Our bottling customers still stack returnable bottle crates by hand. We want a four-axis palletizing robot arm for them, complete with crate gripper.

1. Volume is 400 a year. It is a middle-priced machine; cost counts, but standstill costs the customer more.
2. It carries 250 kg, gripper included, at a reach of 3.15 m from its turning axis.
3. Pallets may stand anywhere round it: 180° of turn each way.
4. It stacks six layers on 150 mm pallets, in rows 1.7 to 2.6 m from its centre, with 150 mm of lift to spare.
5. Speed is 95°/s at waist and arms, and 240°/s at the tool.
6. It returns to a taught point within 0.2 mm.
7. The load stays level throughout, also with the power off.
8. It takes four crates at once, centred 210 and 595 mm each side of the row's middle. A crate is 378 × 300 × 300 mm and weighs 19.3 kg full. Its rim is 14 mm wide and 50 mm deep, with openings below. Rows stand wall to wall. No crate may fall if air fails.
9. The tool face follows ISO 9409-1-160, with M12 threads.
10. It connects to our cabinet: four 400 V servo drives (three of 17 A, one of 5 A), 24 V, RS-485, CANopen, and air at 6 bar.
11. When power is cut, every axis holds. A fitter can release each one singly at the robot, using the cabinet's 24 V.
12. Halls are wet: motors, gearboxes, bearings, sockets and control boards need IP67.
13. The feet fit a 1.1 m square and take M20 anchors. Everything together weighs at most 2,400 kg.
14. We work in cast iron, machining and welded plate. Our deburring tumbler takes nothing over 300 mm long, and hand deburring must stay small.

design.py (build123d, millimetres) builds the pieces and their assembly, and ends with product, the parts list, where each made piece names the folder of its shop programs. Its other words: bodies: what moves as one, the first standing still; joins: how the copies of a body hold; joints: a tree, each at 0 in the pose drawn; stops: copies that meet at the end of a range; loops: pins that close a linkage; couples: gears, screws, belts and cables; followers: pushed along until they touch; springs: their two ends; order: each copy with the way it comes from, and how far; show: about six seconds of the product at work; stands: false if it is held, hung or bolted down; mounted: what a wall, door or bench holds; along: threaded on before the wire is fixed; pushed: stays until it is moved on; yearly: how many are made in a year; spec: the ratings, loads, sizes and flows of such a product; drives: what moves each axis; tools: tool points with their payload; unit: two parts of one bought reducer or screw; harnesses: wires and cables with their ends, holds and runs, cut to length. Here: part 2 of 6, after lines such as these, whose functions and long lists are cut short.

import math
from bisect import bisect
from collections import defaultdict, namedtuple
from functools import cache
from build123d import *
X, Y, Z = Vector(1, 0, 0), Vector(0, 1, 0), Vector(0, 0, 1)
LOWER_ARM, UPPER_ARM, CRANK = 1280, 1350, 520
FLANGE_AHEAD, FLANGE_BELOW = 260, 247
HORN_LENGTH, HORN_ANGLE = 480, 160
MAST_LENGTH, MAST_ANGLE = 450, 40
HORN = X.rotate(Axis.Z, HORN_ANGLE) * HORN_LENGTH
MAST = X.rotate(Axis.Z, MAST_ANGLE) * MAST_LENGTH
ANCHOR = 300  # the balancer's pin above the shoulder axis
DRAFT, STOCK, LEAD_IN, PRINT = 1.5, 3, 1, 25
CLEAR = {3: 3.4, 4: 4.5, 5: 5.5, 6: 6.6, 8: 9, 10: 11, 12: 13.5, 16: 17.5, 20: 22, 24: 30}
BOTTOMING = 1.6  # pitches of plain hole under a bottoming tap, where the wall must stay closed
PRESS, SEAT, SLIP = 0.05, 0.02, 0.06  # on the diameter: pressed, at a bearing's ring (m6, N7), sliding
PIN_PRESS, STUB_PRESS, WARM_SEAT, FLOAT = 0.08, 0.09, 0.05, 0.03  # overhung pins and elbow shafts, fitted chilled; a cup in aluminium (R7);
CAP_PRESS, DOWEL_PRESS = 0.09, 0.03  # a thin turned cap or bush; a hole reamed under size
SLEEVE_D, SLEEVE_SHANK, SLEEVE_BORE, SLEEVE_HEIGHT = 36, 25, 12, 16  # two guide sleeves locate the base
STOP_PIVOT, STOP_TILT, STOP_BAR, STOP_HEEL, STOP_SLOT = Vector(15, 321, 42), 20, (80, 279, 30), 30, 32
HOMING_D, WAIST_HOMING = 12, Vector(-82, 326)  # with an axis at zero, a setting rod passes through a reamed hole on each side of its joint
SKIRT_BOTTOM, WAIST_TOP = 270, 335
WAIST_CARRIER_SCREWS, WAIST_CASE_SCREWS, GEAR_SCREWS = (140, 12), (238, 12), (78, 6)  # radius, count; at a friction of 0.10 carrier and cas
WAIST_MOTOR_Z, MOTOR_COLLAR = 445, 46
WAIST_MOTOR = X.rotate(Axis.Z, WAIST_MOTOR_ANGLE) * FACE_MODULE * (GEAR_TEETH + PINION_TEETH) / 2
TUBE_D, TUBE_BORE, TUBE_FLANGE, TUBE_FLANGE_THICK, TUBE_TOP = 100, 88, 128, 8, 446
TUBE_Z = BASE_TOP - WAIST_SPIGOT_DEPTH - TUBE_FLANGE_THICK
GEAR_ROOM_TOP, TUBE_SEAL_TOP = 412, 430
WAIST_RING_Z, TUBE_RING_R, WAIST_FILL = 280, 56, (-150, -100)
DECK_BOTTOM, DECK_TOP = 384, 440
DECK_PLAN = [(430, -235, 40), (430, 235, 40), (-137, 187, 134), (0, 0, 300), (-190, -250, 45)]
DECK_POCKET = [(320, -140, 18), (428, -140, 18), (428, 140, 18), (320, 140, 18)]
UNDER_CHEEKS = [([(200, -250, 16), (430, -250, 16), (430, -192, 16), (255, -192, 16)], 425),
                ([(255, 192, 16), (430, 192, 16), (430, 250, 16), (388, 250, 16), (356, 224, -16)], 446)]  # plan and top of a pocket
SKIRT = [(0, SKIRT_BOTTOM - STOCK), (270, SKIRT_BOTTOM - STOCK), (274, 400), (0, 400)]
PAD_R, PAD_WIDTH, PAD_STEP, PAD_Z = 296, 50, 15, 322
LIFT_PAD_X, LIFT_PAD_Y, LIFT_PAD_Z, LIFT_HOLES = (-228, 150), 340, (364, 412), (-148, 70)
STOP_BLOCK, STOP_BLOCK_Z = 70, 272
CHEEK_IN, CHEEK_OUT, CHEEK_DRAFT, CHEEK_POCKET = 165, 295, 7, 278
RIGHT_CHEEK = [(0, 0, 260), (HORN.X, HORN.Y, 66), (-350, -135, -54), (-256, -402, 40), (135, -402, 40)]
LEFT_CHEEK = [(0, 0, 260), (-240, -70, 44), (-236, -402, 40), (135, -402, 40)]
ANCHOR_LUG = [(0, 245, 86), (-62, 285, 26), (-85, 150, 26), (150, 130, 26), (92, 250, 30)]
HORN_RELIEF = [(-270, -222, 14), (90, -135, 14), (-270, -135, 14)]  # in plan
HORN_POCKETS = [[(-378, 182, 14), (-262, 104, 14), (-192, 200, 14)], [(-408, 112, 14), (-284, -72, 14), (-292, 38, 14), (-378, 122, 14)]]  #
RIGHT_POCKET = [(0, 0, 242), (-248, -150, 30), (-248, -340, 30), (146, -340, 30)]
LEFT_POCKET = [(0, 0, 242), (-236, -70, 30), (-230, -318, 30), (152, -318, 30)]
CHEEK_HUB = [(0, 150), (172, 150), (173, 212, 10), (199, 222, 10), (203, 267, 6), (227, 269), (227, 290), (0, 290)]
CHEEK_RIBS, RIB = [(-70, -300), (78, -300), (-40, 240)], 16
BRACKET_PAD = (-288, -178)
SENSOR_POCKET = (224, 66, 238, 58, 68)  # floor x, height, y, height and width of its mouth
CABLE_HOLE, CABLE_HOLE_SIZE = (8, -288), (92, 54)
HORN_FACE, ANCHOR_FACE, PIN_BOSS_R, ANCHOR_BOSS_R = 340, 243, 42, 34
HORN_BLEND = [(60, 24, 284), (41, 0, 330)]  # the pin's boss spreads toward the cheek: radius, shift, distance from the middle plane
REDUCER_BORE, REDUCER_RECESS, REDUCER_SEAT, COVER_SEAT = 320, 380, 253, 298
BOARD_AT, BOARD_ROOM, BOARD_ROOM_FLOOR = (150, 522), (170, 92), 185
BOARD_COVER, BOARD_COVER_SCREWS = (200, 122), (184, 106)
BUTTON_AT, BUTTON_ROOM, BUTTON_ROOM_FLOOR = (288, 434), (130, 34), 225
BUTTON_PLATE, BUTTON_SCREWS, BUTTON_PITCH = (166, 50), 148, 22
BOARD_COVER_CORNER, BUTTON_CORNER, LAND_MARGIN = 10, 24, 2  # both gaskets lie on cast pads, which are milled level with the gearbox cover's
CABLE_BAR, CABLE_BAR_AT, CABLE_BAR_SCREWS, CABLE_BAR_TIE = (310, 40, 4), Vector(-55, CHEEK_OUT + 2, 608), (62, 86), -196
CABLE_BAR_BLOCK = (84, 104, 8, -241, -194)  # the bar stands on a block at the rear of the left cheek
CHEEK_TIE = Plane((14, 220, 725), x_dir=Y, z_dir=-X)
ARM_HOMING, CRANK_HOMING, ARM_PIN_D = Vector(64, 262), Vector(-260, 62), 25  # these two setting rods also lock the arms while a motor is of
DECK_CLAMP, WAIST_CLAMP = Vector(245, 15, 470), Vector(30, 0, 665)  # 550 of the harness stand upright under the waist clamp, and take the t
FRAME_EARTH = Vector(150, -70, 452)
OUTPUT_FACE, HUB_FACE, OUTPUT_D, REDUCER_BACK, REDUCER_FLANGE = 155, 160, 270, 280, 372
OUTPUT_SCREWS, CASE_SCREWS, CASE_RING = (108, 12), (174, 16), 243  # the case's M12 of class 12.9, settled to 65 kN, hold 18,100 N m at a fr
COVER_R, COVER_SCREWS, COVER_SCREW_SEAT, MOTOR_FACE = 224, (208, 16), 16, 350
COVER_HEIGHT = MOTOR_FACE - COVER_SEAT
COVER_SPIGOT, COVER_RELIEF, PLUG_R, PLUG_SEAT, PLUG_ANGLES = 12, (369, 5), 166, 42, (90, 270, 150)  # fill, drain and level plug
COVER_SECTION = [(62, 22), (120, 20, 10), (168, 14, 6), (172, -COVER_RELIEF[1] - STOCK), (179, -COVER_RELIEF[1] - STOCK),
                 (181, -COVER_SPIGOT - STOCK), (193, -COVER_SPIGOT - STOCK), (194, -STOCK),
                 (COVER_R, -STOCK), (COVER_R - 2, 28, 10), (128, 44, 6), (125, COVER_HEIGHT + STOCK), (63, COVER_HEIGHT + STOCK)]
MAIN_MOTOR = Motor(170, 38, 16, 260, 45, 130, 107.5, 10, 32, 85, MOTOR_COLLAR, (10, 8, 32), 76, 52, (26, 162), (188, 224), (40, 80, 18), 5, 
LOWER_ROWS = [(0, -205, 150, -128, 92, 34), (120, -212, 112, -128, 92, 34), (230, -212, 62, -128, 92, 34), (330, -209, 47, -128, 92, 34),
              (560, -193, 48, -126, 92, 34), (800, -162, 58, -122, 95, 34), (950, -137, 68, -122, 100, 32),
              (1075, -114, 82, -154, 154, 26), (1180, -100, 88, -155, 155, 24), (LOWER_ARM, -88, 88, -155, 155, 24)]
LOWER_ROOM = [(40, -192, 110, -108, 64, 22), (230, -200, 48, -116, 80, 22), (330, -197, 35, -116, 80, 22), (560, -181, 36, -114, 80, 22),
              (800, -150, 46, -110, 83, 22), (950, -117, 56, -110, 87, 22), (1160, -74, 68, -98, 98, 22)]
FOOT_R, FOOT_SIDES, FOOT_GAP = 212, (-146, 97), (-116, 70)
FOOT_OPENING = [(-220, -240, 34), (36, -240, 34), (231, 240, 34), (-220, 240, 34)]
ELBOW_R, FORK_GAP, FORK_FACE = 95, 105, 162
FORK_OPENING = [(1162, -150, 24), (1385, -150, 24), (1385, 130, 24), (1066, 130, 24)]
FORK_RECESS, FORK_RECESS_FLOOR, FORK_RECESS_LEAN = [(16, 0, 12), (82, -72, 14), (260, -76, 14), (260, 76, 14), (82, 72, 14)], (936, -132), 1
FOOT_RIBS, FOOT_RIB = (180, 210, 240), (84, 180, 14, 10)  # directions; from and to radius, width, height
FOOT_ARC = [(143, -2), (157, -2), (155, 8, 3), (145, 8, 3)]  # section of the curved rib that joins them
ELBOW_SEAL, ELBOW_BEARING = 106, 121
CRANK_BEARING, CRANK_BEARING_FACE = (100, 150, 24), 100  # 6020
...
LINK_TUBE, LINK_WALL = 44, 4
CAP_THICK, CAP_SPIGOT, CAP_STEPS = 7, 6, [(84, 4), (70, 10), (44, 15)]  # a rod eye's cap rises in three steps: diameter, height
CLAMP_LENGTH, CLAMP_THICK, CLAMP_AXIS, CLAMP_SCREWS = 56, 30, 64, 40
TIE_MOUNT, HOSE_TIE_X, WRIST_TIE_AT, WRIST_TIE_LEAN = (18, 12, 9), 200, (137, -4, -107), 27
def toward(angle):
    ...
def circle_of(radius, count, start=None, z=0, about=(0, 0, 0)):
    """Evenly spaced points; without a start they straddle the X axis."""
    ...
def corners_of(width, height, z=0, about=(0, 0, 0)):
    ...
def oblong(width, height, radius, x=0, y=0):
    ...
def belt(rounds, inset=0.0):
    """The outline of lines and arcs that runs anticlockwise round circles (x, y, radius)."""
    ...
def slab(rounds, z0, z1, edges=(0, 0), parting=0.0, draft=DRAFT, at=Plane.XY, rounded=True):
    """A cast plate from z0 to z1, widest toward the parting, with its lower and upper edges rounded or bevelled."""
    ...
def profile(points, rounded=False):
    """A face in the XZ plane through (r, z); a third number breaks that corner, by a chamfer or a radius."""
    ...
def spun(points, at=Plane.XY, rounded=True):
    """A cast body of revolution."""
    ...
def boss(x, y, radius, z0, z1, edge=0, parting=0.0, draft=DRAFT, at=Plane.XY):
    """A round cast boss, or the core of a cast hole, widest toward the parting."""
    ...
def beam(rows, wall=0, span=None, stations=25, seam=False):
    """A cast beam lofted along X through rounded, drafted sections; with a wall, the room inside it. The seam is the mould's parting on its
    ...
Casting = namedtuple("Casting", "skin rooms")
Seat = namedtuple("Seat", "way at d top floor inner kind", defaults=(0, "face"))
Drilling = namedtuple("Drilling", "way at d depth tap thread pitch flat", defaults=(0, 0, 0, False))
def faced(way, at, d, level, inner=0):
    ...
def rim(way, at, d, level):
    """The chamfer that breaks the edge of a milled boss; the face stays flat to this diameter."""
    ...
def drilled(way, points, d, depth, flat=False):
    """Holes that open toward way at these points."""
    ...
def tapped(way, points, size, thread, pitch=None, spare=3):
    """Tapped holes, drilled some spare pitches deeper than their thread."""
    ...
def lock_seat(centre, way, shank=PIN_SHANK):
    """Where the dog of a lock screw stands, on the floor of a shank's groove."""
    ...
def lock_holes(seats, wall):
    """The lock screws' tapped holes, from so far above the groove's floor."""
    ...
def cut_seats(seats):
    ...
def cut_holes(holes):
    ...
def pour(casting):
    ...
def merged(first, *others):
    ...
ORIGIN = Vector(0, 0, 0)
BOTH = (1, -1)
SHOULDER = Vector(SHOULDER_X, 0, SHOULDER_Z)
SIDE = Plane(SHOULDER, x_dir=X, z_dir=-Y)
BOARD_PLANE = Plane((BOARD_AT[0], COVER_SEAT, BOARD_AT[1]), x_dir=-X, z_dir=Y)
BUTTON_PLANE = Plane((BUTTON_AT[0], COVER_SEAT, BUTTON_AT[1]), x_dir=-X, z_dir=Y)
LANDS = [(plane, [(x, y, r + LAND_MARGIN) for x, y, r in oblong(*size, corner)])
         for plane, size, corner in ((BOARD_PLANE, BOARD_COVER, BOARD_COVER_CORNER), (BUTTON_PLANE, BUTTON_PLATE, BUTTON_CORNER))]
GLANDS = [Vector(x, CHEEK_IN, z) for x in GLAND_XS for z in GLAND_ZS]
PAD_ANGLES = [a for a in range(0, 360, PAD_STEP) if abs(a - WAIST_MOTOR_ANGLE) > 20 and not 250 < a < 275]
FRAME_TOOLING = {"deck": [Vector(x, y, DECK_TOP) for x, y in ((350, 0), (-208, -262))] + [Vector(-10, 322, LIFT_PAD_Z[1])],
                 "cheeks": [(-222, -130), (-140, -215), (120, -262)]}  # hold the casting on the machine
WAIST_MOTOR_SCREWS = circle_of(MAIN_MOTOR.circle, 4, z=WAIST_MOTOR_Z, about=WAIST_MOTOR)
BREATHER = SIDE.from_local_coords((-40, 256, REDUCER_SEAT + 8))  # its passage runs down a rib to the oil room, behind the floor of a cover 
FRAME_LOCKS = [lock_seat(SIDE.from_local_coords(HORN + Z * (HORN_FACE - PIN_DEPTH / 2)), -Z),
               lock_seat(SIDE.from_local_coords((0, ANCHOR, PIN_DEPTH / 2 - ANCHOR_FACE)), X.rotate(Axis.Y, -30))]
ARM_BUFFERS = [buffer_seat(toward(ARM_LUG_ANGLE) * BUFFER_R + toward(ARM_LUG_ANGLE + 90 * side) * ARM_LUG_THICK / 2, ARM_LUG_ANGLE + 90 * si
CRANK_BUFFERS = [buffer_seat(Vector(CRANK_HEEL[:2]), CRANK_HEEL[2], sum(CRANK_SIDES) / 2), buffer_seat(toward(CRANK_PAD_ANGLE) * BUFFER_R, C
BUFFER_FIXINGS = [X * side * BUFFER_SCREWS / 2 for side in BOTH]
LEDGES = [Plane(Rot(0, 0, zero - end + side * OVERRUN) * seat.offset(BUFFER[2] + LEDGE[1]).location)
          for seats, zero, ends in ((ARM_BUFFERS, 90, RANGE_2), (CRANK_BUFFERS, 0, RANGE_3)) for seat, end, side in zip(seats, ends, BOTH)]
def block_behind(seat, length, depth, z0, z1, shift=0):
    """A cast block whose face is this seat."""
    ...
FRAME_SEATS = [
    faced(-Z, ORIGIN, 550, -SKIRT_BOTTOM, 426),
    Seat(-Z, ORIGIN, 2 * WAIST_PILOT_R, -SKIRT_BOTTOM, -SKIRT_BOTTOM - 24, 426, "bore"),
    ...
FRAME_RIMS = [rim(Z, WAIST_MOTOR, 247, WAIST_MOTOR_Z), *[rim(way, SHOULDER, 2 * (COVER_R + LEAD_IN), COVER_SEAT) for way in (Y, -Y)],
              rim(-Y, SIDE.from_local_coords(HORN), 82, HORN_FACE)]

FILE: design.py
FRAME_HOLES = [
    *drilled(Z, FRAME_TOOLING["deck"], 9, 82),
    *[h for side in BOTH for h in drilled(-Y * side, [SIDE.from_local_coords((x, y, side * CHEEK_OUT)) for x, y in FRAME_TOOLING["cheeks"]], 9, 22)],
    *tapped(-Z, circle_of(*WAIST_CASE_SCREWS, z=SKIRT_BOTTOM), 12, 26, spare=BOTTOMING),
    *tapped(Z, WAIST_MOTOR_SCREWS, 10, 17),
    *tapped(Z, [(*WAIST_FILL, DECK_TOP)], 20, 24, 1.5),
    *[h for side in BOTH for h in (
        *tapped(-Y * side, [SIDE.from_local_coords(p) for p in circle_of(*CASE_SCREWS, z=side * REDUCER_SEAT)], 12, 26, spare=BOTTOMING),
        *tapped(-Y * side, [SIDE.from_local_coords(p) for p in circle_of(*COVER_SCREWS, z=side * COVER_SEAT)], 10, 22, spare=BOTTOMING),
        *tapped(Y * side, [(x, side * LIFT_PAD_Y, sum(LIFT_PAD_Z) / 2) for x in LIFT_HOLES], 24, 32))],
    *[h for a in PAD_ANGLES for h in tapped(toward(a), [toward(a) * PAD_R + Z * PAD_Z], 12, 20, spare=BOTTOMING)],
    *tapped(Y, [BOARD_PLANE.from_local_coords(p) for p in corners_of(*BOARD_COVER_SCREWS)], 6, 14),
    *tapped(Y, [BUTTON_PLANE.from_local_coords(X * side * BUTTON_SCREWS / 2) for side in BOTH], 6, 14),
    *tapped(Y, [p + Y * (BOARD_ROOM_FLOOR - CHEEK_IN) for p in GLANDS], 16, 24, 1.5),
    *tapped(-Y, [WAIST_CLAMP + Vector(side * CLAMP_SCREWS / 2, -CLAMP_AXIS - 20) for side in BOTH], 6, 22),
    *tapped(Z, [DECK_CLAMP + Y * side * CLAMP_SCREWS / 2 for side in BOTH], 6, 14),
    *tapped(Z, [FRAME_EARTH], 6, 14), *tapped(-X, [CHEEK_TIE.origin], 6, 12), *lock_holes(FRAME_LOCKS[:1], 35), *lock_holes(FRAME_LOCKS[1:], 27),
    *tapped(Y, [(x, CABLE_BAR_AT.Y, CABLE_BAR_AT.Z) for x in CABLE_BAR_SCREWS], 6, 14, spare=BOTTOMING),
    *tapped(Y, [(sum(LIFT_HOLES) / 2, LIFT_PAD_Y, sum(LIFT_PAD_Z) / 2)], 8, 14),
    *drilled(Z, [WAIST_HOMING + Z * LIFT_PAD_Z[1]], HOMING_D, 52),
    *drilled(Y, [SIDE.from_local_coords(ARM_HOMING + Z * (11 - ANCHOR_FACE))], ARM_PIN_D, 68),
    *drilled(-Y, [SIDE.from_local_coords(CRANK_HOMING + Z * CHEEK_OUT)], ARM_PIN_D, CHEEK_OUT - CHEEK_IN + 2),
    *tapped(-Y, [SIDE.from_local_coords((*BRACKET_PAD, CHEEK_OUT + 4))], 12, 18),
    Drilling(Z, BREATHER, 10.5, 76, 12, 16, 1.5),
]


@cache
def frame_casting():
    right = slab(RIGHT_CHEEK, CHEEK_IN, CHEEK_OUT, (8, 14), draft=CHEEK_DRAFT, at=SIDE) - slab(HORN_RELIEF, 640, 1150, parting=900, draft=0.5)
    left = slab(LEFT_CHEEK, -CHEEK_OUT, -CHEEK_IN, (14, 8), draft=CHEEK_DRAFT, at=SIDE)
    lug = slab(ANCHOR_LUG, 11 - ANCHOR_FACE, -CHEEK_IN - 4, (10, 0), at=SIDE)
    bosses = [boss(HORN.X, HORN.Y, PIN_BOSS_R + 6, CHEEK_OUT - 30, HORN_FACE + STOCK, draft=5, at=SIDE),
              boss(0, ANCHOR, ANCHOR_BOSS_R, -ANCHOR_FACE - STOCK, -CHEEK_IN - 14, at=SIDE),
              boss(0, 0, COVER_R + 2, CHEEK_OUT - 10, COVER_SEAT + STOCK, at=SIDE),
              boss(0, 0, COVER_R + 2, -COVER_SEAT - STOCK, 10 - CHEEK_OUT, at=SIDE),
              boss(BREATHER.X, BREATHER.Y, 17, BREATHER.Z - 30, BREATHER.Z), boss(0, 0, 12, -18, 0, at=CHEEK_TIE),
              slab(oblong(44, 48, 8, *BRACKET_PAD), CHEEK_OUT - 34, CHEEK_OUT + 4, (2, 2), at=SIDE, rounded=False),
              slab(oblong(*CABLE_BAR_BLOCK), -CABLE_BAR_AT.Y, -CHEEK_IN - 10, at=SIDE),
              SIDE * Solid.make_loft([Wire.make_circle(r, Plane(HORN - toward(HORN_ANGLE) * shift + Z * z)) for r, shift, z in HORN_BLEND], ruled=True)]
    ledges = [SIDE * block_behind(ledge, *LEDGE, ledge.origin.Z - math.copysign(BUFFER[1] / 2 - 1, ledge.origin.Z), math.copysign(CHEEK_IN + 20, ledge.origin.Z)) for ledge in LEDGES]
    buttresses = [SIDE * block_behind(ledge, *LEDGE, 0, math.copysign(CHEEK_OUT, ledge.origin.Z)) for ledge in LEDGES]
    deck = slab(DECK_PLAN, DECK_BOTTOM, DECK_TOP, (0, 20))
    lip = slab([(130, -395, 24), (158, -358, 24), (90, -392, 22)], -CHEEK_IN - 20, CHEEK_IN + 20, draft=0.5, at=SIDE)
    lift_pads = [slab(oblong(LIFT_PAD_X[1] - LIFT_PAD_X[0], 110, 10, sum(LIFT_PAD_X) / 2, side * (LIFT_PAD_Y - 55)), *LIFT_PAD_Z, (3, 3), draft=0, rounded=False) for side in BOTH]
    stop_block = slab(oblong(STOP_BLOCK, 110, 3, -STOP_PIVOT.X, 56 - LIFT_PAD_Y), STOP_BLOCK_Z, 392, draft=0)
    pads = [Rot(0, 0, a) * slab(oblong(44, PAD_WIDTH, 6, PAD_R - 22), SKIRT_BOTTOM + 14, 394, draft=0) for a in PAD_ANGLES]
    on_deck = [boss(WAIST_MOTOR.X, WAIST_MOTOR.Y, 125, 410, WAIST_MOTOR_Z + STOCK),
               Pos(WAIST_MOTOR) * spun([(0, 322), (86, 322, 10), (88, 400), (0, 400)], rounded=False),
               boss(0, 0, 76, 420, TUBE_TOP),
               slab(oblong(60, 20, 4, WAIST_CLAMP.X, -CLAMP_AXIS - 10), 420, WAIST_CLAMP.Z + 18, draft=0),
               slab(oblong(44, 72, 8, DECK_CLAMP.X, DECK_CLAMP.Y), 420, DECK_CLAMP.Z, (0, 3), rounded=False),
               boss(FRAME_EARTH.X, FRAME_EARTH.Y, 14, 420, FRAME_EARTH.Z)]
    lands = [slab(outline, -18, STOCK, parting=-18, at=plane) for plane, outline in LANDS]
    skin = merged(deck, spun(SKIRT).fuse(*pads), stop_block, *lift_pads, right, left, lug, lip, *bosses, *on_deck, *ledges, *lands)
    gear_room = merged(
        spun([(0, SKIRT_BOTTOM - PRINT), (215, SKIRT_BOTTOM - PRINT), (214, 308, 6), (254, 312, 14), (252, GEAR_ROOM_TOP + 8, 16), (80, GEAR_ROOM_TOP + 8), (72, GEAR_ROOM_TOP - STOCK),
              (48, GEAR_ROOM_TOP - STOCK), (47, TUBE_TOP + PRINT), (0, TUBE_TOP + PRINT)], rounded=False),
        Pos(WAIST_MOTOR) * spun([(0, 338), (70, 338, 8), (71, 406), (62, 409), (61, WAIST_MOTOR_Z + PRINT), (0, WAIST_MOTOR_Z + PRINT)], rounded=False))
    gear_room -= [boss(p.X, p.Y, 14, GEAR_ROOM_TOP, DECK_TOP, parting=DECK_TOP) for p in WAIST_MOTOR_SCREWS]
    sides = [Plane(SHOULDER, x_dir=X, z_dir=Y * side) for side in BOTH]
    bores = [spun([(0, CHEEK_IN - PRINT), (157, CHEEK_IN - PRINT), (156, REDUCER_SEAT + STOCK), (186, REDUCER_SEAT + STOCK),
                   (187, COVER_SEAT + PRINT), (0, COVER_SEAT + PRINT)], plane) for plane in sides]
    floor, height, across, tall, wide = SENSOR_POCKET
    sensor_planes = [Plane(SHOULDER + Vector(floor, side * across, height), x_dir=Y, z_dir=X) for side in BOTH]
    ribs = [slab(oblong(RIB if y < 0 else 2 * RIB, 300, 6, x, y), -CHEEK_OUT, CHEEK_OUT, draft=0, at=SIDE) for x, y in CHEEK_RIBS]
    board_walls = slab(oblong(BOARD_COVER[0] + 4, BOARD_COVER[1] + 4, 20), -140, 0, at=BOARD_PLANE)
    cheek_pockets = [slab(LEFT_POCKET, -CHEEK_POCKET, 2 - CHEEK_IN, (8, 0), draft=CHEEK_DRAFT, at=SIDE, rounded=False) - board_walls,
                     slab(RIGHT_POCKET, CHEEK_IN - 2, CHEEK_POCKET, (0, 8), draft=CHEEK_DRAFT, at=SIDE, rounded=False)]
    cheek_pockets = [pocket - [spun(CHEEK_HUB, axis, rounded=False), slab(oblong(260, tall + 28, 10), -70, 60, at=plane), *ribs, *buttresses]
                     for pocket, axis, plane in zip(cheek_pockets, sides, sensor_planes)]
    sensors = [slab(oblong(wide, tall, 14), -12, 50, parting=50, at=plane) for plane in sensor_planes]
    pockets = [*[slab(rounds, CHEEK_IN - 2, CHEEK_POCKET, (0, 8), at=SIDE, rounded=False) for rounds in HORN_POCKETS],
               slab(DECK_POCKET, DECK_BOTTOM - 2, DECK_TOP - 20), *[slab(plan, DECK_BOTTOM - 20, top) for plan, top in UNDER_CHEEKS]]
    pin_holes = [boss(HORN.X, HORN.Y, 20, CHEEK_IN + 10, HORN_FACE + PRINT, parting=CHEEK_OUT, at=SIDE), boss(0, ANCHOR, 20, -ANCHOR_FACE - PRINT, PRINT - CHEEK_IN, parting=-ANCHOR_FACE, at=SIDE)]
    reach, radius = (CABLE_HOLE_SIZE[0] - CABLE_HOLE_SIZE[1]) / 2, CABLE_HOLE_SIZE[1] / 2
    oval = [(CABLE_HOLE[0] + side * reach, CABLE_HOLE[1], radius) for side in BOTH]
    cable_holes = [slab(oval, *sorted((side * (CHEEK_POCKET - 5), side * (CHEEK_OUT + PRINT))), parting=side * CHEEK_OUT, at=SIDE) for side in BOTH]
    board_room = merged(
        slab(oblong(*BOARD_ROOM, 14), BOARD_ROOM_FLOOR - COVER_SEAT, PRINT, draft=1, at=BOARD_PLANE),
        slab(oblong(24, 80, 10, 60, 34), -65, -25, at=BUTTON_PLANE), slab(oblong(130, 56, 14, 123, 32), -103, -27, at=BUTTON_PLANE),
        slab(oblong(*BUTTON_ROOM, 14), BUTTON_ROOM_FLOOR - COVER_SEAT, PRINT, draft=1, at=BUTTON_PLANE))
    return Casting(skin, [gear_room, *bores, *cheek_pockets, *sensors, *pockets, *pin_holes, *cable_holes, board_room])


def make_frame():
    with BuildPart() as frame:
        pour(frame_casting())
        cut_seats(FRAME_SEATS + FRAME_RIMS)
        for plane, outline in LANDS:
            with BuildSketch(plane):
                add(Face(belt(outline, -LAND_MARGIN)))
        extrude(amount=STOCK + 1, mode=Mode.SUBTRACT, clean=False)
        cut_holes(FRAME_HOLES)
    return frame.part


COVER_PLUGS = [toward(angle) * PLUG_R for angle in PLUG_ANGLES]
COVER_SEATS = [
    faced(-Z, ORIGIN, 400, COVER_SPIGOT, 356),
    Seat(-Z, ORIGIN, COVER_RELIEF[0], COVER_SPIGOT + 1, COVER_RELIEF[1], 336),
    Seat(-Z, ORIGIN, 2 * COVER_R + 6, COVER_SPIGOT, 0, REDUCER_RECESS - SLIP, "spigot"),
    faced(Z, ORIGIN, 260, COVER_HEIGHT, 120),
    Seat(Z, ORIGIN, MAIN_MOTOR.spigot, COVER_HEIGHT, 19, 120, "bore"),
    *[faced(Z, p, 44, PLUG_SEAT) for p in COVER_PLUGS],
    *[Seat(Z, p * (1 + 5 / COVER_SCREWS[0]), 32, 34, COVER_SCREW_SEAT) for p in circle_of(*COVER_SCREWS)],
]
COVER_RIMS = [rim(-Z, ORIGIN, 2 * (COVER_R - LEAD_IN), 0), rim(Z, ORIGIN, 250, COVER_HEIGHT)]
COVER_HOLES = [
    *drilled(Z, circle_of(*COVER_SCREWS, z=COVER_SCREW_SEAT), CLEAR[10], 18),
    *tapped(Z, circle_of(MAIN_MOTOR.circle, 4, z=COVER_HEIGHT), 10, 17),
    *tapped(Z, [p + Z * PLUG_SEAT for p in COVER_PLUGS], 20, 18, 1.5),
    *drilled(Z, [p * (1 - 4 / PLUG_R) + Z * 22 for p in COVER_PLUGS], 9, 14),
]


@cache
def gearbox_cover_casting():
    return Casting(merged(spun(COVER_SECTION), *[boss(p.X, p.Y, 21, 28, PLUG_SEAT + STOCK, draft=5) for p in COVER_PLUGS]), [])


def make_gearbox_cover():
    with BuildPart() as cover:
        pour(gearbox_cover_casting())
        cut_seats(COVER_SEATS + COVER_RIMS)
        cut_holes(COVER_HOLES)
    return cover.part


# ================================================================ Arms and links

ELBOW, WRIST, TAIL = X * LOWER_ARM, X * UPPER_ARM, X * -CRANK
LOWER_TOOLING = [(-120, 135), (-120, -135), (1172, 0)]  # hold the casting on the machine
DAMPER_PADS = {name: Plane((x, y, 0), z_dir=toward(angle)) for name, (x, y, angle) in LOWER_DAMPERS.items()}
LOWER_SEATS = [
    faced(-Z, ORIGIN, 310, HUB_FACE),
    Seat(-Z, ORIGIN, OUTPUT_D, HUB_FACE, OUTPUT_FACE, 0, "bore"),
    faced(Z, ORIGIN, 196, CRANK_BEARING_FACE, 128),
    Seat(Z, ORIGIN, CRANK_BEARING[1] + FLOAT, CRANK_BEARING_FACE, CRANK_BEARING_FACE - CRANK_BEARING[2] - 2, 128, "bore"),  # the reducers place both links, so this ring floats
    *[seat for way in (Z, -Z) for seat in (
        faced(way, ELBOW, 170, FORK_FACE, 88),
        Seat(way, ELBOW, BEARING_30214.outside - SEAT, FORK_FACE, ELBOW_BEARING, 88, "bore"),
        Seat(way, ELBOW, BEARING_30214.shoulder, FORK_FACE, ELBOW_BEARING - CAGE_ROOM, 88),
        Seat(way, ELBOW, 100, ELBOW_BEARING - CAGE_ROOM, FORK_GAP - 1, 88, "bore"))],
]
LOWER_CLAMP_SCREWS = [[Vector(x, y + side * CLAMP_SCREWS / 2, z - 20) for side in BOTH] for x, y, z in LOWER_CLAMPS]
LOWER_HOLES = [
    *drilled(Z, [(x, y, FOOT_SIDES[1] if x < 0 else 155) for x, y in LOWER_TOOLING], 9, 56),
    *drilled(-Z, [(x, y, FOOT_SIDES[0] if x < 0 else -155) for x, y in LOWER_TOOLING], 9, 56),
    *tapped(-Z, circle_of(*OUTPUT_SCREWS, z=-OUTPUT_FACE), 16, 44),
    *drilled(-Z, [p for pair in LOWER_CLAMP_SCREWS for p in pair], CLEAR[6], 22),
    *drilled(-Z, [(p.X, p.Y, -OUTPUT_FACE) for p in LOWER_CLAMP_SCREWS[0]], 12, OUTPUT_FACE + LOWER_CLAMP_SCREWS[0][0].Z, flat=True),
    *[h for pad in DAMPER_PADS.values() for h in tapped(pad.z_dir, [pad.origin], 10, 36)],
    *tapped(ARM_BUFFERS[1].z_dir, [ARM_BUFFERS[1].from_local_coords(p) for p in BUFFER_FIXINGS], 6, ARM_LUG_THICK + 2),
    *tapped(-Y, [LOWER_EARTH], 6, 14),
    *drilled(-Z, [ARM_HOMING.rotate(Axis.Z, -90) + Z * LOWER_ROWS[0][3]], ARM_PIN_D, 16),
]


@cache
def lower_arm_casting():
    damper_pads = [Pos(x, y) * Rot(0, 0, angle) * slab(oblong(38, 60, 6, x=-19), -32, 32, (4, 4)) for x, y, angle in LOWER_DAMPERS.values()]
    skin = merged(
        beam(LOWER_ROWS, seam=True),
        boss(0, 0, FOOT_R, *FOOT_SIDES, 12), boss(0, 0, 152, -HUB_FACE - STOCK, -130), boss(0, 0, 95, 80, CRANK_BEARING_FACE + STOCK),
        boss(LOWER_ARM, 0, ELBOW_R, -159, 159, 10), boss(LOWER_ARM, 0, 83, -FORK_FACE - STOCK, FORK_FACE + STOCK),
        slab(oblong(36, 76, 14, *LOWER_CLAMPS[1][:2]), LOWER_CLAMPS[1][2] - 20, -112, (3, 0), draft=8),
        *damper_pads, block_behind(ARM_BUFFERS[0], BUFFER[0] + 30, ARM_LUG_THICK, *ARM_LUG_SIDES, shift=12))
    first, last, width, height = FOOT_RIB
    ribs = [Rot(0, 0, angle) * slab([(first, 0, width / 2), (last, 0, width / 2)], FOOT_GAP[0] - 2, FOOT_GAP[0] + height, (0, 4), FOOT_GAP[0] - 2, 8) for angle in FOOT_RIBS]
    ribs.append(Pos(0, 0, FOOT_GAP[0]) * Rot(0, 0, FOOT_RIBS[0]) * Solid.revolve(profile(FOOT_ARC, rounded=True), FOOT_RIBS[-1] - FOOT_RIBS[0], Axis.Z))
    earth_boss = slab(oblong(28, 24, 4, LOWER_EARTH.X, LOWER_EARTH.Y + 12), FOOT_GAP[0] - 2, LOWER_EARTH.Z + 12, draft=0)
    recess = slab(FORK_RECESS, 0, 30, (5, 0), 30, 3, Plane(FORK_RECESS_FLOOR, x_dir=toward(FORK_RECESS_LEAN), z_dir=toward(FORK_RECESS_LEAN - 90))) - damper_pads
    room = merged(beam(LOWER_ROOM, stations=15), slab(FOOT_OPENING, *FOOT_GAP, (26, 26)).cut(*ribs, earth_boss), slab(FORK_OPENING, -FORK_GAP, FORK_GAP, (16, 16)), recess,
                  boss(0, 0, 66, 60, CRANK_BEARING_FACE + PRINT), boss(LOWER_ARM, 0, 49.5, -FORK_FACE - PRINT, FORK_FACE + PRINT))
    return Casting(skin, [room])


def make_lower_arm():
    with BuildPart() as arm:
        pour(lower_arm_casting())
        cut_seats(LOWER_SEATS)
        cut_holes(LOWER_HOLES)
    return arm.part


def rod_fork_seats(outside):
    """Recesses for the heads of the drive rod's pin, its bore through both ears, and the faces on which the thrust washers run."""
    return [seat for way in (Z, -Z) for seat in (
        Seat(way, TAIL, ROD_PIN_RECESS, outside + 2, ROD_PIN_SEAT, 46), Seat(way, TAIL, ROD_PIN_D, ROD_PIN_SEAT, ROD_GAP - STOCK - 1, 46, "bore"),
        Seat(way, TAIL, 2 * FORK_BOSS_R + 2, ROD_GAP, ROD_GAP - STOCK - 1, ROD_PIN_D, "back"))]


def rod_fork_room(opening, outside):
    """The core of a fork. It leaves a boss on each ear, whose slope leads the rod in."""
    bosses = [boss(-CRANK, 0, FORK_BOSS_R + 2 * STOCK, *sorted((side * (ROD_GAP - STOCK), side * (ROD_GAP + 2 * STOCK))), parting=side * outside, draft=45) for side in BOTH]
    return slab(opening, -ROD_GAP - STOCK, ROD_GAP + STOCK, (6, 6)).cut(*bosses) + boss(-CRANK, 0, 27, -outside, outside)


CRANK_TOOLING = [(90, 152), (90, -152), (-270, -10)]  # hold the casting on the machine
CRANK_SEATS = [
    faced(Z, ORIGIN, 310, HUB_FACE, 50),
    Seat(Z, ORIGIN, OUTPUT_D, HUB_FACE, OUTPUT_FACE, 50, "bore"),
    faced(-Z, ORIGIN, 130, CRANK_BEARING[2] - CRANK_BEARING_FACE, 50),
    Seat(-Z, ORIGIN, 130, CRANK_BEARING[2] - CRANK_BEARING_FACE, -CRANK_BEARING_FACE, CRANK_BEARING[0] + SEAT, "spigot"),
    *rod_fork_seats(CRANK_FORK_HALF),
]
CRANK_HOLES = [
    *drilled(Z, [(x, y, CRANK_SIDES[1]) for x, y in CRANK_TOOLING], 9, 50),
    *tapped(Z, circle_of(*OUTPUT_SCREWS, z=OUTPUT_FACE), 16, 44),
    *drilled(Z, [(*CRANK_LUG[0][:2], CRANK_SIDES[1])], 20, 46),
    *drilled(Z, [CRANK_HOMING + Z * CRANK_ROWS[3][4]], ARM_PIN_D, 44),
    *[h for seat in CRANK_BUFFERS for h in tapped(seat.z_dir, [seat.from_local_coords(p) for p in BUFFER_FIXINGS], 6, 15)],
]


@cache
def crank_casting():
    middle = sum(CRANK_SIDES) / 2
    fork = slab(CRANK_FORK, -CRANK_FORK_HALF, CRANK_FORK_HALF, (10, 10))
    skin = merged(boss(0, 0, CRANK_R, *CRANK_SIDES, 10, middle), beam(CRANK_ROWS, stations=13), fork,
                  slab(CRANK_LUG, CRANK_SIDES[0] + 2, CRANK_SIDES[1] - 2, (6, 6), middle),
                  *[block_behind(seat, BUFFER[0] + 6 + 2 * root, 64, CRANK_SIDES[0] + 5, CRANK_SIDES[1] - 5, -root) for seat, root in zip(CRANK_BUFFERS, (0, 18))],
                  boss(0, 0, 152, middle + 5, HUB_FACE + STOCK), boss(0, 0, 58, CRANK_BEARING_FACE - CRANK_BEARING[2] - STOCK, middle - 5, parting=middle))
    return Casting(skin, [rod_fork_room(CRANK_OPENING, CRANK_FORK_HALF + 10), boss(0, 0, 30, 50, HUB_FACE + PRINT, parting=middle)])


def make_crank():
    with BuildPart() as crank:
        pour(crank_casting())
        cut_seats(CRANK_SEATS)
        cut_holes(CRANK_HOLES)
    return crank.part


ROD_TOOLING = [Vector(x, 0, ROD_WEB / 2) for x in (135, LOWER_ARM - 135)]  # hold the casting on the machine
ROD_HOLES = drilled(Z, ROD_TOOLING, 8, ROD_WEB + 2)
ROD_SEATS = [seat for at in (ORIGIN, ELBOW) for seat in (
    faced(-Z, at, 2 * ROD_EYE_R + 6, ROD_EYE_HALF, 70), faced(Z, at, 2 * ROD_EYE_R + 6, ROD_EYE_HALF, 70),
    Seat(Z, at, ROD_BEARING[1] - SEAT, ROD_EYE_HALF, -ROD_BEARING[2] / 2, 70, "bore"),
    Seat(-Z, at, ROD_BEARING[1] - 9, ROD_EYE_HALF + 1, ROD_BEARING[2] / 2 - 1, 70),
    Seat(-Z, at, ROD_BEARING[1] - SEAT, ROD_EYE_HALF, ROD_EYE_HALF - WASHER_SPIGOT - 1, 70, "bore"))]


@cache
def drive_rod_casting():
    shank = slab([(0, 0, ROD_WIDTH / 2), (LOWER_ARM, 0, ROD_WIDTH / 2)], -ROD_HALF, ROD_HALF, (9, 9))
    necks = [slab([(end, 0, ROD_EYE_R - 2), (end + way * 170, 0, ROD_WIDTH / 2 - 4)], 1 - ROD_HALF, ROD_HALF - 1, (9, 9)) for end, way in ((0, 1), (LOWER_ARM, -1))]
    eyes = [boss(end, 0, ROD_EYE_R, -ROD_EYE_HALF - STOCK, ROD_EYE_HALF + STOCK) for end in (0, LOWER_ARM)]
    flute = [(125, 0, ROD_FLUTE + 6), (LOWER_ARM - 125, 0, ROD_FLUTE + 6)]
    flutes = [slab(flute, ROD_WEB / 2, 40, (8, 0), 40, 14), slab(flute, -40, -ROD_WEB / 2, (0, 8), -40, 14)]
    return Casting(merged(shank, *necks, *eyes).cut(*flutes), [boss(end, 0, 37.5, -ROD_EYE_HALF - PRINT, ROD_EYE_HALF + PRINT) for end in (0, LOWER_ARM)])


def make_drive_rod():
    with BuildPart() as rod:
        pour(drive_rod_casting())
        cut_seats(ROD_SEATS)
        cut_holes(ROD_HOLES)
    return rod.part


UPPER_TOOLING = [(-130, 126), (-315, 146), (1100, 64)]  # hold the casting on the machine
UPPER_SEATS = [
    *[seat for way in (Z, -Z) for seat in (
        faced(way, ORIGIN, 146, UPPER_HUB_FACE, 58), Seat(way, ORIGIN, BEARING_30214.bore, UPPER_HUB_FACE, ELBOW_SLOT - 1, 58, "bore"),
        faced(way, WRIST, 2 * TIP_R + 6, TIP_FACE, 34), Seat(way, WRIST, PIN_SHANK, TIP_FACE, TIP_SLOT - 1, 34, "bore"))],
    *rod_fork_seats(SADDLE_HALF),
]
UPPER_CLAMP_SCREWS = [[Vector(x, y + side * CLAMP_SCREWS / 2, -UPPER_PAD) for side in BOTH] for x, y in UPPER_CLAMPS]
STUB_DEPTH = UPPER_HUB_FACE - ELBOW_SLOT - 2
ELBOW_LOCKS = [lock_seat(Z * side * (UPPER_HUB_FACE - STUB_DEPTH / 2), toward(-25), BEARING_30214.bore) for side in BOTH]
TIP_LOCKS = [lock_seat(WRIST + Z * side * (TIP_FACE - WRIST_PIN_DEPTH / 2), toward(60)) for side in BOTH]
UPPER_EARTH_SEAT = Plane(UPPER_EARTH, x_dir=X, z_dir=Z.rotate(Axis.X, -UPPER_EARTH_LEAN))  # it faces the opposite window
UPPER_HOLES = [
    *[h for side in BOTH for x, y in UPPER_TOOLING for h in drilled(Z * side, [(x, y, side * (UPPER_HUB_FACE if x < 0 else 75))], 9, 51)],
    *[h for seat in ELBOW_LOCKS for h in drilled(seat.z_dir, [seat.origin + seat.z_dir * 64], CLEAR[10], 34, flat=True)],
    *lock_holes(ELBOW_LOCKS, 30), *lock_holes(TIP_LOCKS, 42),
    *tapped(UPPER_EARTH_SEAT.z_dir, [UPPER_EARTH], 6, 13, spare=BOTTOMING),
    *drilled(-Z, [p for pair in UPPER_CLAMP_SCREWS for p in pair], CLEAR[6], 18),
    *tapped(Z, [(p.X, p.Y, UPPER_PAD) for pair in UPPER_CLAMP_SCREWS for p in pair], 12, 19), *tapped(-Z, [(x, y, -UPPER_PAD) for x, y in TIP_BOSSES], 8, 18),
]

@cache
def upper_arm_casting():
    pads = [slab(oblong(50, 88, 22, x, y), *sorted((side * 70, side * UPPER_PAD)), draft=30) for x, y in UPPER_CLAMPS for side in BOTH]
    pads += [slab(oblong(*SADDLE_PAD), -UPPER_HUB_FACE, UPPER_HUB_FACE, (2, 2)), *[boss(x, y, SADDLE_BOSS_R + 3, -UPPER_HUB_FACE, UPPER_HUB_FACE, 2) for x, y in UPPER_TOOLING[:2]]]
    pads += [boss(x, y, TIP_BOSS_R, -UPPER_PAD, -66, 2, -66, 8) for x, y in TIP_BOSSES]
    flares = [slab([(*a, WINDOW_R + 11), (*b, WINDOW_R + 11)], *sorted((side * 58, side * 80)), parting=side * 80, draft=30) for a, b in WINDOWS for side in BOTH]
    skin = merged(beam(UPPER_ROWS, stations=33), slab(UPPER_SADDLE, -SADDLE_HALF, SADDLE_HALF, (12, 12)),
                  boss(0, 0, 72, -UPPER_HUB_FACE - STOCK, UPPER_HUB_FACE + STOCK),
                  boss(UPPER_ARM, 0, TIP_R, -TIP_FACE - STOCK, TIP_FACE + STOCK, 6), *pads).cut(*flares)
    hollow = merged(beam(UPPER_ROWS, UPPER_WALL, UPPER_ROOM), slab(SADDLE_ROOM, 14 - SADDLE_HALF, SADDLE_HALF - 14, (12, 12)))
    hollow = hollow.cut(boss(0, 0, 66, -110, 110), boss(UPPER_ARM, 0, TIP_R - 6, -110, 110), boss(0, 0, 12, -24, 0, at=UPPER_EARTH_SEAT))
    room = merged(hollow, slab(ELBOW_OPENING, -ELBOW_SLOT, ELBOW_SLOT, (24, 24)),
                  slab(oblong(220, 260, 24, TIP_SLOT_FROM + 110, 20), -TIP_SLOT, TIP_SLOT, (20, 20)),
                  boss(0, 0, 33, -UPPER_HUB_FACE - PRINT, UPPER_HUB_FACE + PRINT), boss(UPPER_ARM, 0, 20, -TIP_FACE - PRINT, TIP_FACE + PRINT))
    return Casting(skin, [room, rod_fork_room(TAIL_OPENING, SADDLE_HALF + PRINT)])


def make_upper_arm():
    with BuildPart() as arm:
        pour(upper_arm_casting())
        cut_seats(UPPER_SEATS)
        cut_holes(UPPER_HOLES)
    return arm.part


TRIANGLE_INNER_FACE = MAST_FACE + 2 * EYE_MIDDLE
TRIANGLE_TOOLING = [(-280, 166), (200, 216)]  # hold the casting on the machine
TRIANGLE_SEATS = [
    faced(-Z, ORIGIN, 136, -TRIANGLE_HUB[0], 66), Seat(-Z, ORIGIN, BEARING_30210.outside - WARM_SEAT, -TRIANGLE_HUB[0], -TRIANGLE_BEARINGS[0], 66, "bore"),
    faced(-Z, MAST, 100, -TRIANGLE_INNER_FACE), Seat(-Z, MAST, PIN_SHANK, -TRIANGLE_INNER_FACE, -TRIANGLE_INNER_FACE - PIN_DEPTH - 2, 0, "bore"),
    faced(Z, ORIGIN, 136, TRIANGLE_HUB[1], 66), Seat(Z, ORIGIN, BEARING_30210.outside - WARM_SEAT, TRIANGLE_HUB[1], TRIANGLE_BEARINGS[1], 66, "bore"),
    faced(Z, HORN, 100, HORN_FACE), Seat(Z, HORN, PIN_SHANK, HORN_FACE, HORN_FACE - PIN_DEPTH - 2, 32, "bore"),
    Seat(Z, MAST, 60, TRIANGLE_BOSS + 1, TRIANGLE_BOSS - 8),
    *[Seat(Z * side, ORIGIN, BEARING_30210.shoulder, side * face, side * cup - CAGE_ROOM, 66) for side, face, cup in zip((-1, 1), TRIANGLE_HUB, TRIANGLE_BEARINGS)],
]
TRIANGLE_LOCKS = [lock_seat(HORN + Z * (HORN_FACE - PIN_DEPTH / 2), toward(HORN_ANGLE)), lock_seat(MAST + Z * (TRIANGLE_INNER_FACE + PIN_DEPTH / 2), toward(MAST_ANGLE))]
TRIANGLE_NIPPLE = Plane(toward(145) * TRIANGLE_HUB_R + Z * (TRIANGLE_HUB[1] - 15), z_dir=toward(145))
TRIANGLE_HOLES = [*drilled(Z, [(x, y, TRIANGLE_SIDES[1] - 10) for x, y in TRIANGLE_TOOLING], 8, 52), *lock_holes(TRIANGLE_LOCKS, 28),
                  *tapped(TRIANGLE_NIPPLE.z_dir, [TRIANGLE_NIPPLE.origin], 6, 8, spare=13)]


@cache
def triangle_casting():
    back, front = TRIANGLE_SIDES
    cranked = Pos(0, -100) * Solid.extrude(profile(TRIANGLE_CRANK, rounded=True), Y * 500)
    plate = (slab(TRIANGLE, 190, 330, parting=TRIANGLE_PARTING) & cranked).solid()
    flat_edges = [e for face in plate.faces() if abs(face.normal_at().Z) > 0.9 for e in face.edges()]
    skin = merged(plate.fillet(8, [e for e in flat_edges if flat_edges.count(e) == 1]),
                  boss(0, 0, TRIANGLE_HUB_R + 2, TRIANGLE_HUB[0] - STOCK, TRIANGLE_HUB[1] + STOCK, parting=TRIANGLE_PARTING),
                  boss(HORN.X, HORN.Y, PIN_BOSS_R + 4, back - 2, HORN_FACE + STOCK, parting=TRIANGLE_PARTING),
                  boss(MAST.X, MAST.Y, EYE_R, TRIANGLE_INNER_FACE - STOCK, TRIANGLE_BOSS, 2, TRIANGLE_PARTING))
    slopes = [(crease[0], (end[1] - front) / (end[0] - crease[0])) for crease, end in (TRIANGLE_CRANK[5:], TRIANGLE_CRANK[4:2:-1])]
    facets = [Plane((0, 0, front - x * slope), x_dir=(1, 0, slope), z_dir=(-slope, 0, 1)) for x, slope in slopes]
    panels = [slab(rounds, -12, 2, (4, 0), 2, 30, at) for rounds, at in zip((*TRIANGLE_PANELS, TRIANGLE_SLOT), (*facets, Plane.XY.offset(front)))]
    hollow = (slab([(x, y, r - RIB) for x, y, r in TRIANGLE], 160, 330, parting=TRIANGLE_PARTING) & Pos(0, 0, -TRIANGLE_WEB) * cranked).solid()
    hollow -= [*[boss(p.X, p.Y, r, 150, 340, parting=150) for p, r in ((ORIGIN, 64), (HORN, 43), (MAST, 43))], *[slab(oblong(RIB, 500, 7, x, 150), 150, 340, draft=0) for x in TRIANGLE_RIBS]]
    cores = [boss(p.X, p.Y, r, z0, z1, parting=TRIANGLE_PARTING) for p, r, z0, z1 in (
        (ORIGIN, 38, TRIANGLE_HUB[0] - PRINT, TRIANGLE_HUB[1] + PRINT), (HORN, 20, back - PRINT, HORN_FACE + PRINT), (MAST, 20, TRIANGLE_INNER_FACE - PRINT, TRIANGLE_PARTING))]
    return Casting(skin.cut(*panels), [*hollow.solids(), *cores])


def make_triangle():
    with BuildPart() as link:
        pour(triangle_casting())
        cut_seats(TRIANGLE_SEATS)
        cut_holes(TRIANGLE_HOLES)
    return link.part


WRIST_AXIS = Plane((FLANGE_AHEAD, 0, 0), x_dir=X, z_dir=Y)
WRIST_EAR_FACE = TIP_FACE + EYE_GAP + EYE_WIDTH
WRIST_TOOLING = [(215, 10), (292, 150)]  # hold the casting on the machine
SADDLE_TOOLING = [Vector(x, -150, z) for x, z in ((161, 74), (161, -74), (WRIST_SADDLE[1][0], -110))]  # hold the casting on the machine
WRIST_TIE = Plane(WRIST_TIE_AT, x_dir=toward(-WRIST_TIE_LEAN) - Z, z_dir=toward(90 - WRIST_TIE_LEAN))
WRIST_SEATS = [
    *[seat for way in (Z, -Z) for seat in (
        faced(way, ORIGIN, 124, WRIST_EAR_FACE, 58), Seat(way, ORIGIN, BEARING_32008.outside - WARM_SEAT, WRIST_EAR_FACE, TIP_FACE + EYE_GAP - STOCK - 1, 58, "bore"),
        Seat(way, ORIGIN, CIRCLIP_GROOVE, TIP_FACE + EAR_CLIP + CIRCLIP_GROOVE_WIDTH, TIP_FACE + EAR_CLIP, BEARING_32008.outside, "groove"),
        Seat(way, ORIGIN, 2 * WRIST_EAR_R + 2, TIP_FACE + EYE_GAP, TIP_FACE + EYE_GAP - STOCK - 1, BEARING_32008.outside, "back"))],
    faced(Z, MAST, 110, MAST_FACE), Seat(Z, MAST, PIN_SHANK, MAST_FACE, MAST_FACE - PIN_DEPTH - 5, 34, "bore"),
    faced(-Y, WRIST_AXIS.origin, 2 * WRIST_R + 4, -WRIST_FACE, 154),
    Seat(-Y, WRIST_AXIS.origin, WRIST_BORE, -WRIST_FACE, -WRIST_FACE - 26, 154, "bore"),
]
WRIST_RIMS = [*[rim(way, ORIGIN, 113, WRIST_EAR_FACE) for way in (Z, -Z)], rim(Z, MAST, 101, MAST_FACE), rim(-Y, WRIST_AXIS.origin, 207, -WRIST_FACE)]
MAST_LOCK = lock_seat(MAST + Z * (MAST_FACE - PIN_DEPTH / 2), X)
WRIST_NIPPLES = [Plane(Vector(0, WRIST_EAR_R, side * (WRIST_EAR_FACE - 10)), z_dir=Y) for side in BOTH]
WRIST_HOLES = [
    *lock_holes([MAST_LOCK], 34), *tapped(Y, [nipple.origin for nipple in WRIST_NIPPLES], 6, 8, spare=17),
    *drilled(Z, [(x, y, WRIST_SIDES[1] - 6) for x, y in WRIST_TOOLING], 8, 44),
    *drilled(-Y, SADDLE_TOOLING, 8, 74),
    *tapped(WRIST_TIE.z_dir, [WRIST_TIE.origin], 6, 12),
    *tapped(-Y, [WRIST_AXIS.from_local_coords(p) for p in circle_of(*WRIST_CASE_SCREWS, z=WRIST_FACE)], 8, 24),
    *tapped(X, [(FLANGE_AHEAD + WRIST_LUG_R, WRIST_LUG_Y, 0)], 8, 20),
]


@cache
def wrist_housing_casting():
    inner, outer = WRIST_SIDES
    middle = (inner + outer) / 2
    pot = spun([(0, WRIST_FACE - STOCK), (WRIST_CASE_R + 2, WRIST_FACE - STOCK), (WRIST_CASE_R + 3, -158, 8), (WRIST_R, -146, 12), (WRIST_R, WRIST_RIM, 8), (0, WRIST_RIM)], WRIST_AXIS)
    ears = [boss(0, 0, WRIST_EAR_R, *sorted((side * (TIP_FACE + EYE_GAP - STOCK), side * (WRIST_EAR_FACE + STOCK))), parting=side * middle) for side in BOTH]
    skin = merged(pot, slab(WRIST_SADDLE, 4 - outer, outer - 4, (14, 14)), slab(WRIST_MAST, inner, outer, (10, 12), middle),
                  slab(WRIST_ARM, -outer, -inner, (12, 10), -middle), *ears, boss(MAST.X, MAST.Y, 52, inner - 4, MAST_FACE + STOCK, 2, middle),
                  boss(0, 0, 18, WRIST_R - 20, WRIST_LUG_R, 3, at=Plane((FLANGE_AHEAD, WRIST_LUG_Y, 0), z_dir=X)), boss(0, 0, 12, -10, 0, at=WRIST_TIE))
    panel = slab([(x, y, r + 6) for x, y, r in MAST_PANEL], outer - 6, outer + 2, parting=outer + 2, draft=40)
    well = spun([(0, WRIST_FACE - PRINT), (79, WRIST_FACE - PRINT), (79, WRIST_FACE + 22), (86, WRIST_FACE + 25), (100, WRIST_FACE + 42, 10), (100, WRIST_RIM - 12, 10),
                 (83.5, WRIST_RIM + 8), (83.5, WRIST_RIM + PRINT), (0, WRIST_RIM + PRINT)], WRIST_AXIS)
    return Casting(skin - panel, [well, boss(MAST.X, MAST.Y, 20, inner - PRINT, MAST_FACE + PRINT, parting=middle),
                                  *[boss(0, 0, 31, *sorted((side * 60, side * (WRIST_EAR_FACE + PRINT))), parting=side * middle) for side in BOTH]])


def make_wrist_housing():
    with BuildPart() as housing:
        pour(wrist_housing_casting())
        cut_seats(WRIST_SEATS + WRIST_RIMS)
        cut_holes(WRIST_HOLES)
    return housing.part


EYE_CORE = BEARING_32008.shoulder - 2 * STOCK
# A shoulder stands between the two cups. Faces and seats are cut after welding
EYE_SEATS = [
    *[seat for way, cup in ((-Z, EYE_MIDDLE - INNER_CUP), (Z, OUTER_CUP - EYE_MIDDLE)) for seat in (
        faced(way, ORIGIN, 2 * EYE_R + 6, EYE_WIDTH / 2, EYE_CORE - 4), Seat(way, ORIGIN, BEARING_32008.outside - SEAT, EYE_WIDTH / 2, cup, EYE_CORE - 4, "bore"))],
    Seat(Z, ORIGIN, BEARING_32008.shoulder, EYE_WIDTH / 2, INNER_CUP - EYE_MIDDLE - 1, EYE_CORE - 4),
    faced(X, ORIGIN, 60, EYE_NECK + EYE_SPIGOT), Seat(X, ORIGIN, 60, EYE_NECK + EYE_SPIGOT, EYE_NECK, LINK_TUBE - 2 * LINK_WALL - 0.4, "spigot"),
]


@cache
def rod_eye_casting():
    end = EYE_NECK + EYE_SPIGOT + STOCK
    neck = spun([(0, 20), (28.5, 20), (28.5, 44, 20), (LINK_TUBE / 2 + 1, 62, 20), (LINK_TUBE / 2, end), (0, end + 1)], Plane.YZ)
    return Casting(boss(0, 0, EYE_R, -EYE_WIDTH / 2 - STOCK, EYE_WIDTH / 2 + STOCK) + neck, [boss(0, 0, EYE_CORE / 2, -EYE_WIDTH / 2 - PRINT, EYE_WIDTH / 2 + PRINT)])


def make_rod_eye():
    with BuildPart() as eye:
        pour(rod_eye_casting())
        cut_seats(EYE_SEATS)
    return eye.part


# ================================================================ Shafts, pins and caps

PIN_SEAT = INNER_CUP - BEARING_32008.width
PIN_NUT, EAR_NUT = (cup + BEARING_32008.width for cup in (OUTER_CUP, EAR_CUP))
ELBOW_NUT = ELBOW_BEARING + BEARING_30214.width
TRIANGLE_NUT = TRIANGLE_BEARINGS[1] + BEARING_30210.width
RELIEF = 4


def nut_seat(nut, z):
    """A bearing seat's end: relief groove, then the thread of a lock nut that starts at z."""
    r, root = nut[0] / 2, nut[0] / 2 - nut[3]
    return [(r + SEAT / 2, z - RELIEF - 1), (root, z - RELIEF - 1), (root, z - 1), (r, z - 1), (r, z + nut[2] + 1.75, 1.5)]


def pivot_end(face, nut=PIN_NUT):
    """What a rod's eye or a wrist ear sits on, beyond the face of its boss."""
    end = nut_seat(NUT_KM8, face + nut)
    return [(PIN_COLLAR / 2, face), (PIN_COLLAR / 2, face + PIN_SEAT, 1), ((NUT_KM8[0] + SEAT) / 2, face + PIN_SEAT), *end, (0, end[-1][1])]


def shank(d, face, depth):
    """A pressed shank under a boss's face, with the groove for its lock screw."""
    r, root = d / 2, int(d) / 2 - LOCK_GROOVE[1]
    low, high = (face - (depth + side * LOCK_GROOVE[0]) / 2 for side in BOTH)
    return [(0, face - depth), (r, face - depth, 1.5), (r, low), (root, low), (root, high), (r, high), (r, face)]


LINK_PIN, WRIST_PIN = ([*shank(PIN_SHANK + PIN_PRESS, 0, depth), *pivot_end(0, nut)] for depth, nut in ((PIN_DEPTH, PIN_NUT), (WRIST_PIN_DEPTH, EAR_NUT)))
ELBOW_ROOT = [*shank(NUT_KM14[0] + STUB_PRESS, UPPER_HUB_FACE, STUB_DEPTH), (40, UPPER_HUB_FACE),
              (40, ELBOW_BEARING - 1, 1), ((NUT_KM14[0] + SEAT) / 2, ELBOW_BEARING - 1), *nut_seat(NUT_KM14, ELBOW_NUT), (30, FORK_FACE - 1)]
RIGHT_ELBOW_SHAFT = [*ELBOW_ROOT, (30, TRIANGLE_BEARINGS[0] - BEARING_30210.width, 1), ((NUT_KM10[0] + SEAT) / 2, TRIANGLE_BEARINGS[0] - BEARING_30210.width),
                     *nut_seat(NUT_KM10, TRIANGLE_NUT), (0, nut_seat(NUT_KM10, TRIANGLE_NUT)[-1][1])]
LEFT_ELBOW_SHAFT = [*ELBOW_ROOT, (30, ANCHOR_FACE, 1), *pivot_end(ANCHOR_FACE)]
ROD_PIN_END, ROD_HEAD = -46, ROD_PIN_SEAT + 8
ROD_PIN = [(0, ROD_PIN_END), ((ROD_BEARING[0] + SEAT) / 2, ROD_PIN_END, 1.5), ((ROD_BEARING[0] + SEAT) / 2, ROD_BEARING[2] / 2), ((ROD_PIN_D + PRESS) / 2, ROD_BEARING[2] / 2, 1),
           ((ROD_PIN_D + PRESS) / 2, ROD_PIN_SEAT), (ROD_PIN_RECESS / 2 - 3, ROD_PIN_SEAT), (ROD_PIN_RECESS / 2 - 3, ROD_HEAD, 1), (0, ROD_HEAD)]
ROD_PIN_HOLES = [*tapped(-Z, [Z * ROD_PIN_END], 12, 24), *tapped(Z, [Z * ROD_HEAD], 20, 26)]
ROD_SLEEVE = [((ROD_BEARING[0] + SLIP) / 2, ROD_BEARING[2] / 2, 0.5), ((ROD_PIN_D - SLIP) / 2, ROD_BEARING[2] / 2, 1), ((ROD_PIN_D - SLIP) / 2, ROD_PIN_SEAT + 0.5),
              (ROD_PIN_RECESS / 2 - 3, ROD_PIN_SEAT + 0.5), (ROD_PIN_RECESS / 2 - 3, ROD_HEAD, 1), (11, ROD_HEAD), (11, ROD_HEAD - 18), (7, ROD_HEAD - 18),
              (7, 3 - ROD_PIN_END), ((ROD_BEARING[0] + SLIP) / 2, 3 - ROD_PIN_END)]
WASHER_THICK, WASHER_PILOT_R = ROD_GAP - ROD_EYE_HALF - 0.6, (ROD_BEARING[1] - SEAT + CAP_PRESS) / 2
THRUST_WASHER = [(ROD_PIN_D / 2 + 1, -WASHER_SPIGOT), (WASHER_PILOT_R, -WASHER_SPIGOT, 0.5), (WASHER_PILOT_R, 0), (FORK_BOSS_R, 0), (FORK_BOSS_R, WASHER_THICK, 1.5), (ROD_PIN_D / 2 + 1, WASHER_THICK)]


def cap_section(bore, outside, thick=CAP_THICK, room=3):
    """A cap that is pressed into a bearing's bore, with room for the nut."""
    r = (bore + CAP_PRESS) / 2
    return [(0, room), (r - 3, room), (r - 3, -CAP_SPIGOT), (r, -CAP_SPIGOT, 0.8), (r, 0), (outside / 2, 0), (outside / 2, thick, 2)]


PIVOT_CAP = [*cap_section(BEARING_32008.outside - SEAT, *CAP_STEPS[0], room=7),
             *[p for (_, low), (d, high) in zip(CAP_STEPS, CAP_STEPS[1:]) for p in ((d / 2, low), (d / 2, high, 1.5))], (0, CAP_STEPS[-1][1])]
CAP_PORT = tapped(Z, [Z * PIVOT_CAP[-1][1]], 10, 10, 1, BOTTOMING)  # for grease
WRIST_CAP = [*cap_section(BEARING_32008.outside - WARM_SEAT, 2 * WRIST_EAR_R - 4), (0, CAP_THICK)]
CUP_SPACER = [(BEARING_32008.shoulder / 2, 0), (BEARING_32008.outside / 2 - 0.15, 0), (BEARING_32008.outside / 2 - 0.15, CAGE_ROOM), (BEARING_32008.shoulder / 2, CAGE_ROOM)]  # keeps a wrist bearing's cage off the circlip's lugs
TRIANGLE_CAP = [*cap_section(BEARING_30210.outside - WARM_SEAT, 2 * TRIANGLE_HUB_R - 4), (0, CAP_THICK)]
RING_AT, RING_R = FORK_FACE + 0.3, (BEARING_30214.outside - SEAT + CAP_PRESS) / 2  # the elbow ring seats on the bearing's cup, and carries the outer seal
RING_SPIGOT = RING_AT - ELBOW_BEARING - BEARING_30214.cup
ELBOW_RING = [(40, -1), (57, -1), (57, -RING_SPIGOT), (RING_R, -RING_SPIGOT, 0.8), (RING_R, 0), (70, 0), (70, CAP_THICK, 1), (40, CAP_THICK, 0.5)]
GUIDE_SLEEVE = [(SLEEVE_BORE / 2, -SLEEVE_SHANK), ((SLEEVE_SHANK + PRESS) / 2, -SLEEVE_SHANK, 1), ((SLEEVE_SHANK + PRESS) / 2, 0), ((SLEEVE_D - SLIP) / 2, 0),
                ((SLEEVE_D - SLIP) / 2, SLEEVE_HEIGHT, 4), (SLEEVE_BORE / 2, SLEEVE_HEIGHT)]
CABLE_TUBE = [(TUBE_BORE / 2, 0, 3), ((TUBE_FLANGE - SLIP) / 2, 0, 0.5), ((TUBE_FLANGE - SLIP) / 2, TUBE_FLANGE_THICK), (TUBE_D / 2, TUBE_FLANGE_THICK),
              (TUBE_D / 2, TUBE_TOP - TUBE_Z, 2), (TUBE_BORE / 2, TUBE_TOP - TUBE_Z, 2)]
TOOL_DISC = [(0, TOOL_CENTRE_DEPTH), (TOOL_CENTRE / 2, TOOL_CENTRE_DEPTH), (TOOL_CENTRE / 2, 0, 1), (DISC_FRONT[0] / 2, 0, 2), (DISC_FRONT[0] / 2, DISC_FRONT[1]), (DISC_D / 2, DISC_FRONT[1], 2), (DISC_D / 2, DISC_SKIRT, 3), (DISC_RECESS / 2, DISC_SKIRT),
             (DISC_RECESS / 2, DISC_THICK), (WRIST_OUTPUT_D / 2, DISC_THICK, 1), (WRIST_OUTPUT_D / 2, DISC_THICK - DISC_PILOT), (0, DISC_THICK - DISC_PILOT)]
TOOL_DOWEL_AT = X * TOOL_SCREWS[0]
DISC_HOLES = [*[hole._replace(depth=DISC_THICK + 1) for hole in tapped(-Z, circle_of(TOOL_SCREWS[0], 12, 0)[1:], 12, 24)], *drilled(-Z, [TOOL_DOWEL_AT], TOOL_DOWEL, 18),
              *drilled(-Z, circle_of(*DISC_SCREWS, z=TOOL_CENTRE_DEPTH), 20, DISC_SCREW_SEAT - TOOL_CENTRE_DEPTH, flat=True),
              *drilled(-Z, circle_of(*DISC_SCREWS, z=DISC_SCREW_SEAT), CLEAR[12], 12)]
DISC_DOWEL_HOLE = drilled(Z, [(DISC_DOWEL_R, 0, DISC_THICK - DISC_PILOT)], DISC_DOWEL[0] - DOWEL_PRESS / 3, DISC_DOWEL[1] / 2 + 1)
DISC_MARK = drilled(X, [(DISC_D / 2, 0, DISC_SKIRT - 7)], 4, 2)  # with axis 4 at zero it stands under the reducer's mark


def turned_piece(section, holes=()):
    with BuildPart() as piece:
        revolve(profile(section), Axis.Z)
        if holes:
            cut_holes(holes)
    return piece.part


def make_link_pin():
    return turned_piece(LINK_PIN)


def make_wrist_pin():
    return turned_piece(WRIST_PIN)


def make_right_elbow_shaft():
    return turned_piece(RIGHT_ELBOW_SHAFT)


def make_left_elbow_shaft():
    return turned_piece(LEFT_ELBOW_SHAFT)


def make_rod_pin():
    return turned_piece(ROD_PIN, ROD_PIN_HOLES)
